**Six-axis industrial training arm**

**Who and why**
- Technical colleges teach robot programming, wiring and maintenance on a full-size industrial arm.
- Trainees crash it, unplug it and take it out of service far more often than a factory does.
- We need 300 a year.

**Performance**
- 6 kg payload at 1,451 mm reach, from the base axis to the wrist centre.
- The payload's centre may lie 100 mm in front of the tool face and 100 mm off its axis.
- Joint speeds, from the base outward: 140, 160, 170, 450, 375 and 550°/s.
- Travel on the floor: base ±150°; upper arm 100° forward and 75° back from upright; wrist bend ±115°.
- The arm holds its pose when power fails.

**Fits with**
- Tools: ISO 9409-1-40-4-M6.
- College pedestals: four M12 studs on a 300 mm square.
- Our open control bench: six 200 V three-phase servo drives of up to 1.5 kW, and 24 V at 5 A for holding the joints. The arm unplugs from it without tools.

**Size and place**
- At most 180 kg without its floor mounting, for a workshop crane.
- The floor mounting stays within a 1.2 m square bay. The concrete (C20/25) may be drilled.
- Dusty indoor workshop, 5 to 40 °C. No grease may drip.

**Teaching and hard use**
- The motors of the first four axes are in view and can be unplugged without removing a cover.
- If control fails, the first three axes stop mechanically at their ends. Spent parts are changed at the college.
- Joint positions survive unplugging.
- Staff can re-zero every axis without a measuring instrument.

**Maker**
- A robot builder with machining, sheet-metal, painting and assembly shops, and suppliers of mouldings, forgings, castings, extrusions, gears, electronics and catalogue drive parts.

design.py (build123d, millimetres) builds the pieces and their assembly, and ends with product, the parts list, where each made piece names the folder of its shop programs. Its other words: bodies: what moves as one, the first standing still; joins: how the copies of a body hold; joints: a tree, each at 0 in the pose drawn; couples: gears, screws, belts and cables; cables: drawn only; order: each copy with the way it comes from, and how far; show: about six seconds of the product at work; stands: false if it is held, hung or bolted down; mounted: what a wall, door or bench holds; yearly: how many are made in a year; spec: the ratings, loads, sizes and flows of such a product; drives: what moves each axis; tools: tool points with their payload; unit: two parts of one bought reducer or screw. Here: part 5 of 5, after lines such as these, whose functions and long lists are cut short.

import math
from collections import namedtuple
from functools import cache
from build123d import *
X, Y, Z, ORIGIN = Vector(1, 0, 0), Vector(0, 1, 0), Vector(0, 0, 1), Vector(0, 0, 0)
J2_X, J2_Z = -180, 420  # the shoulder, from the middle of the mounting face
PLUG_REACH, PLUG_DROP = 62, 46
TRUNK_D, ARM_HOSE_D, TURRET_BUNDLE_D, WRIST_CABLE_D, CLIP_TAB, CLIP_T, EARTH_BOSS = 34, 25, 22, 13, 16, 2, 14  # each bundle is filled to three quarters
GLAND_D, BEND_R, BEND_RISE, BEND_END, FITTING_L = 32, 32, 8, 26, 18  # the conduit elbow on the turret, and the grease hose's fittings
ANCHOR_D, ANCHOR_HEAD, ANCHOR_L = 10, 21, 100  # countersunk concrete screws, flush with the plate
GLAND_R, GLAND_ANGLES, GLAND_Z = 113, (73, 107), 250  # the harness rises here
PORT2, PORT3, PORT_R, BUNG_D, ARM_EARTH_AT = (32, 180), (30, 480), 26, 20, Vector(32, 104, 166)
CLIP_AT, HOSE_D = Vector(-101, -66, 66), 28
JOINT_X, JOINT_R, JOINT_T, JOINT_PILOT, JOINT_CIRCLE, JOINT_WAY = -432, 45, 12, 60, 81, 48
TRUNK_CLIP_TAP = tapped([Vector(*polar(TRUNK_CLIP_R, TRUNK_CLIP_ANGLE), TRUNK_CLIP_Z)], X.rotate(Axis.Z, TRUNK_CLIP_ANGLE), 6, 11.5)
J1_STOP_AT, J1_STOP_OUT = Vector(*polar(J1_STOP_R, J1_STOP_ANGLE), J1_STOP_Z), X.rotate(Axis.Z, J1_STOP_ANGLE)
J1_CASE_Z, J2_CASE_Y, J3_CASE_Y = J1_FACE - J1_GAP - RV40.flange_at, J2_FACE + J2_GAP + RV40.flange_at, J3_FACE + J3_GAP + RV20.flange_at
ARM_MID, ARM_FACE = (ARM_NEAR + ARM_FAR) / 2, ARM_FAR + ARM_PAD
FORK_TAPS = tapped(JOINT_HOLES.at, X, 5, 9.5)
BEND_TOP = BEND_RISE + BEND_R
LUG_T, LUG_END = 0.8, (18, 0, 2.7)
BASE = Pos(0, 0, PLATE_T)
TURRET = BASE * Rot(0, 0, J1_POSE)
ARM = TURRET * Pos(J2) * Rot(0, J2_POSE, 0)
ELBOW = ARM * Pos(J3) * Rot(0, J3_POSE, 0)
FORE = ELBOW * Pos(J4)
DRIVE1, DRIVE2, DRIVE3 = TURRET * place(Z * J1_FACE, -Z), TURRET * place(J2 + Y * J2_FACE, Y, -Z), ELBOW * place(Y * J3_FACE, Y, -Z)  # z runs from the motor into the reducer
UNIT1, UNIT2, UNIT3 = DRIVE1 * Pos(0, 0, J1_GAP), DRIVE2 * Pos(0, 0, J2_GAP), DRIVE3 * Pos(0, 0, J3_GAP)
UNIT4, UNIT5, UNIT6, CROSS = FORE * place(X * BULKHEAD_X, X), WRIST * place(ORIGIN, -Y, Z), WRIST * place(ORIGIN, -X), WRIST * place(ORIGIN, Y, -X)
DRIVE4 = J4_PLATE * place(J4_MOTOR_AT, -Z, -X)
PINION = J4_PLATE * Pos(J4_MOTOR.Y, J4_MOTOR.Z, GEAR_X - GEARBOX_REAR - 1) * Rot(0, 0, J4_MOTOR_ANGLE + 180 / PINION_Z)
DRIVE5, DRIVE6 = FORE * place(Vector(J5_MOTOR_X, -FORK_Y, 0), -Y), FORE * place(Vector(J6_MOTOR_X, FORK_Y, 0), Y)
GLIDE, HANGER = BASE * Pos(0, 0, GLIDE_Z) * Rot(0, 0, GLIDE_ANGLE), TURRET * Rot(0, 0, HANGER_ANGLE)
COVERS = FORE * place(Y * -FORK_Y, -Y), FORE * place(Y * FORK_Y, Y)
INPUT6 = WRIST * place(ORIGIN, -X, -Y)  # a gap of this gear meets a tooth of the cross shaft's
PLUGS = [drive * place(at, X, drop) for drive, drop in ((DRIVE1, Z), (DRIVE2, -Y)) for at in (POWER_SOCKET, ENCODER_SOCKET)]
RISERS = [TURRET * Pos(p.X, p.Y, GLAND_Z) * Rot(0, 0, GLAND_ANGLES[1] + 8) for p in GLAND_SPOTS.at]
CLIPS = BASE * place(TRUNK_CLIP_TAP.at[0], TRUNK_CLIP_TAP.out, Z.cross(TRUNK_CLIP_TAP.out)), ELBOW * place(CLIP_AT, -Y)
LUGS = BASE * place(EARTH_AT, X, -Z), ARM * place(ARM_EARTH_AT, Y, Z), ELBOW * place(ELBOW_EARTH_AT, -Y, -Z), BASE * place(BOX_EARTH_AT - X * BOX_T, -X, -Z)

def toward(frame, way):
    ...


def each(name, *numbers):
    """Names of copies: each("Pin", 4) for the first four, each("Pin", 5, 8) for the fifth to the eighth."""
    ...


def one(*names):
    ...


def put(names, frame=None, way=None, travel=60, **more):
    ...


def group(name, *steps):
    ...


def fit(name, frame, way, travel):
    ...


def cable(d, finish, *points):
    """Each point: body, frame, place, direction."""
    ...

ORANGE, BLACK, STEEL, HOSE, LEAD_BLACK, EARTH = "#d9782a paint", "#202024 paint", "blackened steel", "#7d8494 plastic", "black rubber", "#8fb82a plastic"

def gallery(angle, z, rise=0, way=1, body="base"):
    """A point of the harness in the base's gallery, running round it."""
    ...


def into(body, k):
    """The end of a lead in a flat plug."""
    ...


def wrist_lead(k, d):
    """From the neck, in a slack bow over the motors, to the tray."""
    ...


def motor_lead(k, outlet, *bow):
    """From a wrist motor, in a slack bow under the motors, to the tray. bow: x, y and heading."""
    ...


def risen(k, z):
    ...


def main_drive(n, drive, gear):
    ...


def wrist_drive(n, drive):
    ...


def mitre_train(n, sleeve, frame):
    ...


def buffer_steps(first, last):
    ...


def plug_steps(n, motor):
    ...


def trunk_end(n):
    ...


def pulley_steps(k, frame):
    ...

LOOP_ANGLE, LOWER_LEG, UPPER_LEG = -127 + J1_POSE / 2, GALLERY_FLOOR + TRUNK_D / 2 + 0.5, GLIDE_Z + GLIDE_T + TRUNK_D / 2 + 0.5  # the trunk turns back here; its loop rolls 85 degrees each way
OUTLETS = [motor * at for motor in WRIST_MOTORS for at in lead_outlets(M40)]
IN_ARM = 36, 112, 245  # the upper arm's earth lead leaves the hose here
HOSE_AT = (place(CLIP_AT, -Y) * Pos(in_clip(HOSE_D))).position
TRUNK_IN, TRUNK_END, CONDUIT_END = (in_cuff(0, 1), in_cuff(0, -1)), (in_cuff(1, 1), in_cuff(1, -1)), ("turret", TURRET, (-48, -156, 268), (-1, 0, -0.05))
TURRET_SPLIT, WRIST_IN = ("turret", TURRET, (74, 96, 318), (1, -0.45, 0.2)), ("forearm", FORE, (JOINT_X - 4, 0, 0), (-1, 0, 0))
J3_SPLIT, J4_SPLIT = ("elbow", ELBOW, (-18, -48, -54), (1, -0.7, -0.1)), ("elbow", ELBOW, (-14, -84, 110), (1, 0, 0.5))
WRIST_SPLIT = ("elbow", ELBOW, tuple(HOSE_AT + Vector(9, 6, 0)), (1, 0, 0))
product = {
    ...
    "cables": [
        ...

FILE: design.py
        cable(4, EARTH, WRIST_SPLIT, ("elbow", ELBOW, (-56, -40, 62), (0.4, 1, 0.1)), ("elbow", ELBOW, (-46, 4, 68), (0, 1, 0.1)), ("elbow", ELBOW, (-44, 30, 88), (0, 1, 0.5)), ("elbow", LUGS[2], LUG_END, (-1, 0, 0))),
        cable(TURRET_BUNDLE_D, LEAD_BLACK, *TRUNK_END, risen(0, J1_CASE_Z - GLAND_Z), risen(0, 26), TURRET_SPLIT),
        cable(11, LEAD_BLACK, TURRET_SPLIT, ("turret", TURRET, (132, 44, 334), (0.7, -1, 0.3)), ("turret", PLUGS[0], (PLUG_DROP, 0, PLUG_REACH), (-1, 0, 0))),
        cable(7, LEAD_BLACK, TURRET_SPLIT, ("turret", TURRET, (126, 56, 356), (0.5, -0.5, 1)), ("turret", TURRET, (140, 26, 435), (0.05, -0.3, 1)), ("turret", PLUGS[1], (PLUG_DROP, 0, PLUG_REACH), (-1, 0, 0))),
        cable(19, HOSE, TURRET_SPLIT, ("turret", TURRET, (130, 24, 344), (0.3, -1, 0.05)), ("turret", TURRET, (132, -44, 326), (-0.2, -1, -0.55)),
              ("turret", TURRET, (90, -104, 294), (-1, -0.9, -0.35)), ("turret", TURRET, (20, -144, 277), (-1, -0.35, -0.15)), CONDUIT_END),
        cable(7, LEAD_BLACK, CONDUIT_END, ("turret", PLUGS[3], (PLUG_DROP, 0, PLUG_REACH), (-1, 0, 0))),
        cable(11, LEAD_BLACK, CONDUIT_END, ("turret", PLUGS[2], (PLUG_DROP, 0, PLUG_REACH), (-1, 0, 0))),
        cable(ARM_HOSE_D, HOSE, *TRUNK_END, gallery(GLAND_ANGLES[0] + 3, UPPER_LEG, body="turret"), risen(1, J1_CASE_Z - GLAND_Z), risen(1, BEND_RISE), *[("turret", RISERS[1], (BEND_R + x, 0, BEND_TOP), (1, 0, 0)) for x in (0, BEND_END)],
              ("turret", TURRET, (-124, 256, 318), (-1, 0.6, 0.8)), ("turret", TURRET, (J2_X + 6, 276, J2_Z - 10), (-0.1, 0, 1)),
              ("upper arm", ARM, (18, 276, 102), (0.2, 0, 1)), ("upper arm", ARM, (PORT2[0], ARM_FACE + 28, PORT2[1]), (0, -1, 0)), ("upper arm", ARM, (PORT2[0], ARM_FACE - 2, PORT2[1]), (0, -1, 0)), ("upper arm", ARM, IN_ARM, (0, 0, 1))),
        cable(ARM_HOSE_D, HOSE, ("upper arm", ARM, IN_ARM, (0, 0, 1)), ("upper arm", ARM, (36, 112, 415), (0, 0, 1)), ("upper arm", ARM, (PORT3[0], ARM_FACE - 2, PORT3[1]), (0, 1, 0)),
              ("upper arm", ARM, (PORT3[0], ARM_FACE + 28, PORT3[1]), (0, 1, 0)), ("upper arm", ARM, (22, 276, 558), (-0.2, 0, 1)), ("elbow", ELBOW, (-70, 250, 42), (-1, -0.4, 0)), ("elbow", ELBOW, (-190, 120, 40), (-0.4, -1, 0))),
        cable(HOSE_D, HOSE, ("elbow", ELBOW, (-190, 120, 40), (-0.4, -1, 0)), ("elbow", ELBOW, (-203, 20, 26), (0, -1, -0.1)), ("elbow", ELBOW, (HOSE_AT.X - 9, HOSE_AT.Y, HOSE_AT.Z), (1, 0, 0)), ("elbow", ELBOW, tuple(HOSE_AT + X * 9), (1, 0, 0))),
        cable(12, HOSE, ("elbow", ELBOW, tuple(HOSE_AT + Vector(9, -4, -6)), (1, 0, -0.1)), ("elbow", ELBOW, (-56, -52, -8), (0.1, 0.5, -1)), J3_SPLIT),
        cable(12, HOSE, ("elbow", ELBOW, tuple(HOSE_AT + Vector(9, -4, 6)), (1, 0, 0.1)), ("elbow", ELBOW, (-44, -86, 76), (1, -0.1, 1.2)), J4_SPLIT),
        *[cable(d, LEAD_BLACK, split_at, into("elbow", k)) for k, (d, split_at) in enumerate(((7, J3_SPLIT), (5, J3_SPLIT), (7, J4_SPLIT), (5, J4_SPLIT)))],
        # The wrist's cable rises to the J4 tube in the open, behind the J4 motor, and not inside the casting
        cable(WRIST_CABLE_D, HOSE, WRIST_SPLIT, ("elbow", ELBOW, (-12, -58, 50), (1, 0.4, 0.05)), ("elbow", ELBOW, (22, -14, 84), (0, 0.6, 1)), ("elbow", FORE, (-25, 0, 0), (-1, 0, 0)),
              ("elbow", FORE, (-186, 0, 0), (-1, 0, 0)), WRIST_IN),
        *[wrist_lead(k, d) for k, d in enumerate((6, 5, 6, 5))],
        motor_lead(0, OUTLETS[3], (-540, -13, 97), (-540, 8, 75), (-516, 28, 20)), motor_lead(1, OUTLETS[2], (-533, -13, 97), (-533, 5, 75), (-513, 24, 20)),
        motor_lead(2, OUTLETS[1], (-477, 13, -75), (-474, -3, -90), (-494, -23, 180), (-513, -2, 85)), motor_lead(3, OUTLETS[0], (-483, 13, -70), (-479, -3, -90), (-494, -18, 180), (-508, -2, 85)),
    ],
    # The harness goes in with its clips, grommets and glands, and its plugs are fitted after it is drawn through. The two hoods go in here with their sockets; they are plugged on last
    # The wrist motors' leads are mated in the hand outside the fork; their slack is then tucked in, and the connectors are tied on the tray.
    # The belts are endless, and are slipped over the pulleys while the motors are loose
    "order": [
        put(["Floor plate"]),
        put(each("Floor anchor", 4), BASE, Z, ANCHOR_L + 10), put(each("Foot stud", 4) + each("Base dowel", 2), BASE, Z),
        trunk_end(1), trunk_end(2), group("hanger", put(["Trunk hanger"]), fit("trunk end 2", HANGER, -X, 40), put(["Hanger clip screw"], HANGER, -X, 30)),
        group("J1 reducer", put(["Main reducer case-1", "Main reducer output-1"]), put(["Main case O-ring-1"], UNIT1, -Z, 30), put(["Output dowel-1"], UNIT1, Z, 20)),
        group("turret", put(["Turret"]), fit("J1 reducer", UNIT1, Z, 90), put(each("Main case screw", 16), UNIT1, Z), fit("hanger", TURRET, -Z, 70), put(each("Hanger screw", 2), TURRET, Z, 140)),
        group("pedestal", put(["Base"]), put(["Stop pin"], BASE, Z, 110), put(["Stop sleeve"], BASE, Z, 70), put(["Stop pin screw"], BASE, J1_STOP_OUT, 30), put(["Grease hose fitting-2"], BASE, -Z, 180),
              put(["Glide plate"], BASE, Z, 100), put(each("Glide plate screw", 3), BASE, Z, 100), put(["Main output O-ring-1"], BASE, Z, 70), fit("turret", BASE, Z, 120), put(each("J1 output screw", 6), BASE, -Z, 200)),
        fit("pedestal", BASE, Z, 80),
        put(each("Foot washer", 4), BASE, Z, 40), put(each("Foot nut", 4), BASE, Z, 40),
        put(each("Blanking screw", 2) + each("Lug blanking screw", 2), BASE, -Y, 30), put(each("Blanking screw", 3, 4) + ["Grease nipple-1"], BASE, Y, 30),
        put(["Grease hose fitting-1"], path=[toward(BASE, Y * -50), toward(BASE, X * 100)]), {"put": ["@trunk end 1"], "path": [toward(BASE, way) for way in (TRUNK_CLIP_TAP.out * 6, Vector(25, 0, 35), X * 100)]},
        put(["Clip screw-1"], CLIPS[0], Z, 120), put(["Earth lug-1"], BASE, X, 110), put(["Earth screw-1"], BASE, X, 110), put(["Box gasket"], BASE, X, 20),

        group("box", put(["Connector box"]), put(each("Clinch nut", 8), BASE, -X, 90), put(["Earth stud"], BASE, X, 20),
              put(["Earth lug-4"], BASE, -X, 90), put(["Earth nut"], BASE, -X, 90), put(["Name plate"], BASE, -Y, 20),
              put(["Socket-1", "Hood-1", "Hood gland-1"], BASE, X, 30), put(["Socket-2", "Hood-2", "Hood gland-2"], BASE, X, 30), put(each("Socket screw", 8), BASE, X, 130)),
        fit("box", BASE, X, 40), put(each("Box screw", 6), BASE, X, 120),
        put(["Turret gland", "Conduit elbow", "Grease plug-1", "Grease nipple-2"] + each("Blanking screw", 5, 7) + each("Tool clip screw", 3, 4), TURRET, Z, 60),
        put(["Zero mark"], TURRET, Z, 20), put(each("Zero mark screw", 2), TURRET, Z, 20),
        put(["Turret plate"], TURRET, -Y, 20), put(each("Turret plate screw", 2), TURRET, -Y, 20), *buffer_steps(1, 4),
        put(["Main oil seal-1"], DRIVE1, -Z, 200), main_drive(1, DRIVE1, "J1 input gear"), fit("J1 motor", DRIVE1, -Z, 330), put(each("Main motor screw", 4), DRIVE1, -Z, 240),
        group("J2 reducer", put(["Main reducer case-2", "Main reducer output-2"]), put(["Main case O-ring-2"], UNIT2, -Z, 30), put(["Output dowel-2"], UNIT2, Z, 20)),
        fit("J2 reducer", UNIT2, Z, 100), put(each("Main case screw", 17, 32), UNIT2, Z),
        put(["Main oil seal-2"], DRIVE2, -Z, 120), main_drive(2, DRIVE2, "J2 input gear"), fit("J2 motor", DRIVE2, -Z, 180), put(each("Main motor screw", 5, 8), DRIVE2, -Z, 240),
        put(each("Motor plug", 2), DRIVE1, X, 30), put(each("Motor plug", 3, 4), DRIVE2, X, 14),
        group("upper arm", put(["Upper arm"]), put(["Main output O-ring-2", "J3 output O-ring"], ARM, -Y)), fit("upper arm", ARM, Y, 90),
        put(each("J2 output washer", 6), ARM, Y), put(each("J2 output screw", 6) + ["Grease plug-2"], ARM, Y),
        group("J3 reducer", put(["J3 reducer case", "J3 reducer output"]), put(["J3 case O-ring"], UNIT3, -Z, 30), put(["Output dowel-3"], UNIT3, Z, 20)),
        group("elbow", put(["Elbow housing"]), fit("J3 reducer", UNIT3, Z, 70), put(each("J3 case screw", 16), UNIT3, Z), *buffer_steps(5, 6)),
        fit("elbow", ELBOW, -Y, 60), put(each("J3 output washer", 6), ARM, Y, 90), put(each("J3 output screw", 6) + ["Grease plug-3"], ARM, Y, 90),
        put(["J3 oil seal", "Grease nipple-3"], ELBOW, -Y, 110),
        group("J3 motor", put(["J3 motor", "J3 motor rotor"]), put(["J3 motor O-ring"], DRIVE3, Z, 50), put(["J3 input gear"], DRIVE3, Z, 40), put(["J3 seal washer"], DRIVE3, Z, 20), put(["J3 end screw"], DRIVE3, Z, 40)),
        fit("J3 motor", DRIVE3, -Z, 160), put(each("J3 motor screw", 4), DRIVE3, -Z, 170), *plug_steps(1, DRIVE3),
        group("neck", put(["Forearm neck"]), put(["Nose bearing inner ring", "Nose bearing outer ring", "Forearm dowel-1"], FORE, X, 50), put(["Forearm dowel-2"], FORE, -X, 20), put(["J4 output flange"], FORE, X, 20),
              put(each("Neck screw", 8), FORE, X, 40), put(["J4 reducer case", "J4 reducer output", "J4 wave generator"], FORE, X, 20), put(each("J4 output screw", 12), FORE, X, 90)),
        fit("neck", FORE, -X, 160), put(each("J4 case screw", 12), FORE, X, 70), put(["J4 gear"], FORE, X, 50), put(["Circlip"], FORE, X, 30),
        group("J4 plate", put(["J4 motor plate"]), put(["Cable tube"], FORE, -X, 30), put(["J4 shaft seal", "J4 plate O-ring"], FORE, -X, 130), put(["Grease nipple-4", "Gear room plug-1"], FORE, X, 20)),
        fit("J4 plate", FORE, X, 130), put(each("J4 plate screw", 4), FORE, X, 30), put(["Earth lug-3"], ELBOW, -Y, 40), put(["Earth screw-3"], ELBOW, -Y, 40),
        group("J4 motor", put(["J4 motor", "J4 motor rotor"]), put(["J4 motor O-ring", "J4 pinion"], FORE, -X, 40), put(["Pinion set screw"], PINION, X, 20)),
        fit("J4 motor", FORE, X, 60), put(each("J4 motor screw", 4), FORE, X, 140), *plug_steps(2, DRIVE4),
        mitre_train(1, "Trunnion", CROSS), mitre_train(2, "Bearing cartridge", INPUT6), wrist_drive(1, DRIVE5), wrist_drive(2, DRIVE6),
        group("tool flange", put(["Tool flange"]), put(["Flange dowel"], FORE, X, 20)),  # it lies on its face under the press; the dowel later slides into the J6 output
        group("wrist", put(["Wrist fork"]), put(["Wrist body"], FORE, -X, 100), put(["J5 reducer case", "J5 reducer output", "J5 wave generator"], FORE, -Y, 40),
              put(each("J5 case screw", 8), FORE, -Y, 30), put(each("J5 output screw", 8), FORE, Y, 100),
              fit("mitre train 2", FORE, -X, 70), put(each("Cartridge screw", 4), FORE, -X, 40), fit("mitre train 1", FORE, Y, 60), put(each("Trunnion screw", 4), FORE, Y, 40),
              put(["Support bearing inner ring", "Support bearing outer ring"], FORE, Y, 40), put(["Bearing retainer"], FORE, Y, 30), put(each("Retainer screw", 4), FORE, Y, 30),
              put(["J6 reducer case", "J6 reducer output", "J6 wave generator"], FORE, -X, 30), put(["J6 end screw"], FORE, -X, 30), put(["Wrist nose"], FORE, -X, 40), put(each("Nose screw", 8), FORE, -X, 50),
              fit("tool flange", FORE, -X, 30), put(each("Flange screw", 6), FORE, -X, 30), put(["Grease nipple-5"], FORE, Z, 30), put(["Gear room plug-2"], FORE, -Z, 30),
              fit("wrist motor 1", FORE, -Y, 120), put(each("Tension screw", 2), FORE, -Y, 30), fit("wrist motor 2", FORE, Y, 120), put(each("Tension screw", 3, 4), FORE, Y, 30),
              *pulley_steps(1, DRIVE5), *pulley_steps(2, UNIT5), *pulley_steps(3, DRIVE6), *pulley_steps(4, CROSS), put(["J5 belt"], in_place="wound"), put(["J6 belt"], in_place="wound")),
        put(["Wrist grommet"], FORE, -X, 20), fit("wrist", FORE, -X, 30), *[put([f"Fork screw-{k}"], path=[toward(FORE, X * 24), toward(FORE, at - X * JOINT_X)]) for k, at in enumerate(FORK_TAPS.at, 1)],
        put(each("Tool clip screw", 2) + each("Tool valve screw", 2), FORE, Z, 20), put(["Connector tray"], FORE, Y, 20), put(each("Tray screw", 2), FORE, Y, 20),
        *[put([f"Lead plug-{k}", f"Lead socket-{k}"], FORE, Y, 25) for k in range(1, 5)], put(["Connector tie"], in_place="tied"),
        *[step for k, at in enumerate(COVERS, 1) for step in (put([f"Belt cover-{k}"], at, Z, 40), put(each("Belt cover screw", 4 * k - 3, 4 * k), at, Z, 40), put([f"Oval panel-{k}"], at, Z, 20), put(each("Panel screw", 2 * k - 1, 2 * k), at, Z, 20))],
        put(["Earth lug-2"], ARM, Y, 80), put(["Earth screw-2"], ARM, Y, 80),
        *[step for k, name in enumerate(("Shoulder cover", "Elbow cover"), 1) for step in (group(name, put([name]), put([f"Arm gland-{k}", f"Cover bung-{k}"], ARM, Y, 20), put([f"Gland nut-{k}"], ARM, -Y, 20)), fit(name, ARM, Y, 30))],
        put(each("Arm cover screw", 12), ARM, Y, 20), put(["Elbow clip"], ELBOW, -Y, 40), put(["Clip screw-2"], ELBOW, -Y, 40),
    ],
    "show": [{"move": {"J1": 40, "J2": -30, "J3": -10, "J5": -50}, "seconds": 1.3}, {"move": {"J2": -52, "J3": -12, "J5": -26, "J6": 180}, "seconds": 0.9}, {"move": {"J2": -15, "J3": 10, "J5": -70}, "seconds": 0.8},
             {"move": {"J1": -60, "J4": 90, "J5": 65, "J6": -180}, "seconds": 1.4}, {"move": {"J2": -45, "J3": -15, "J4": 0, "J5": -30}, "seconds": 1}, {"move": {"J1": 0, "J2": 0, "J3": 0, "J5": 0, "J6": 0}, "seconds": 1.2}],
    "stands": False,
    "mounted": one("Floor plate") + each("Floor anchor", 4),
    "spec": {"grams": 316000, "mates": [["Tool flange-1", "PCD 40"]]},
}
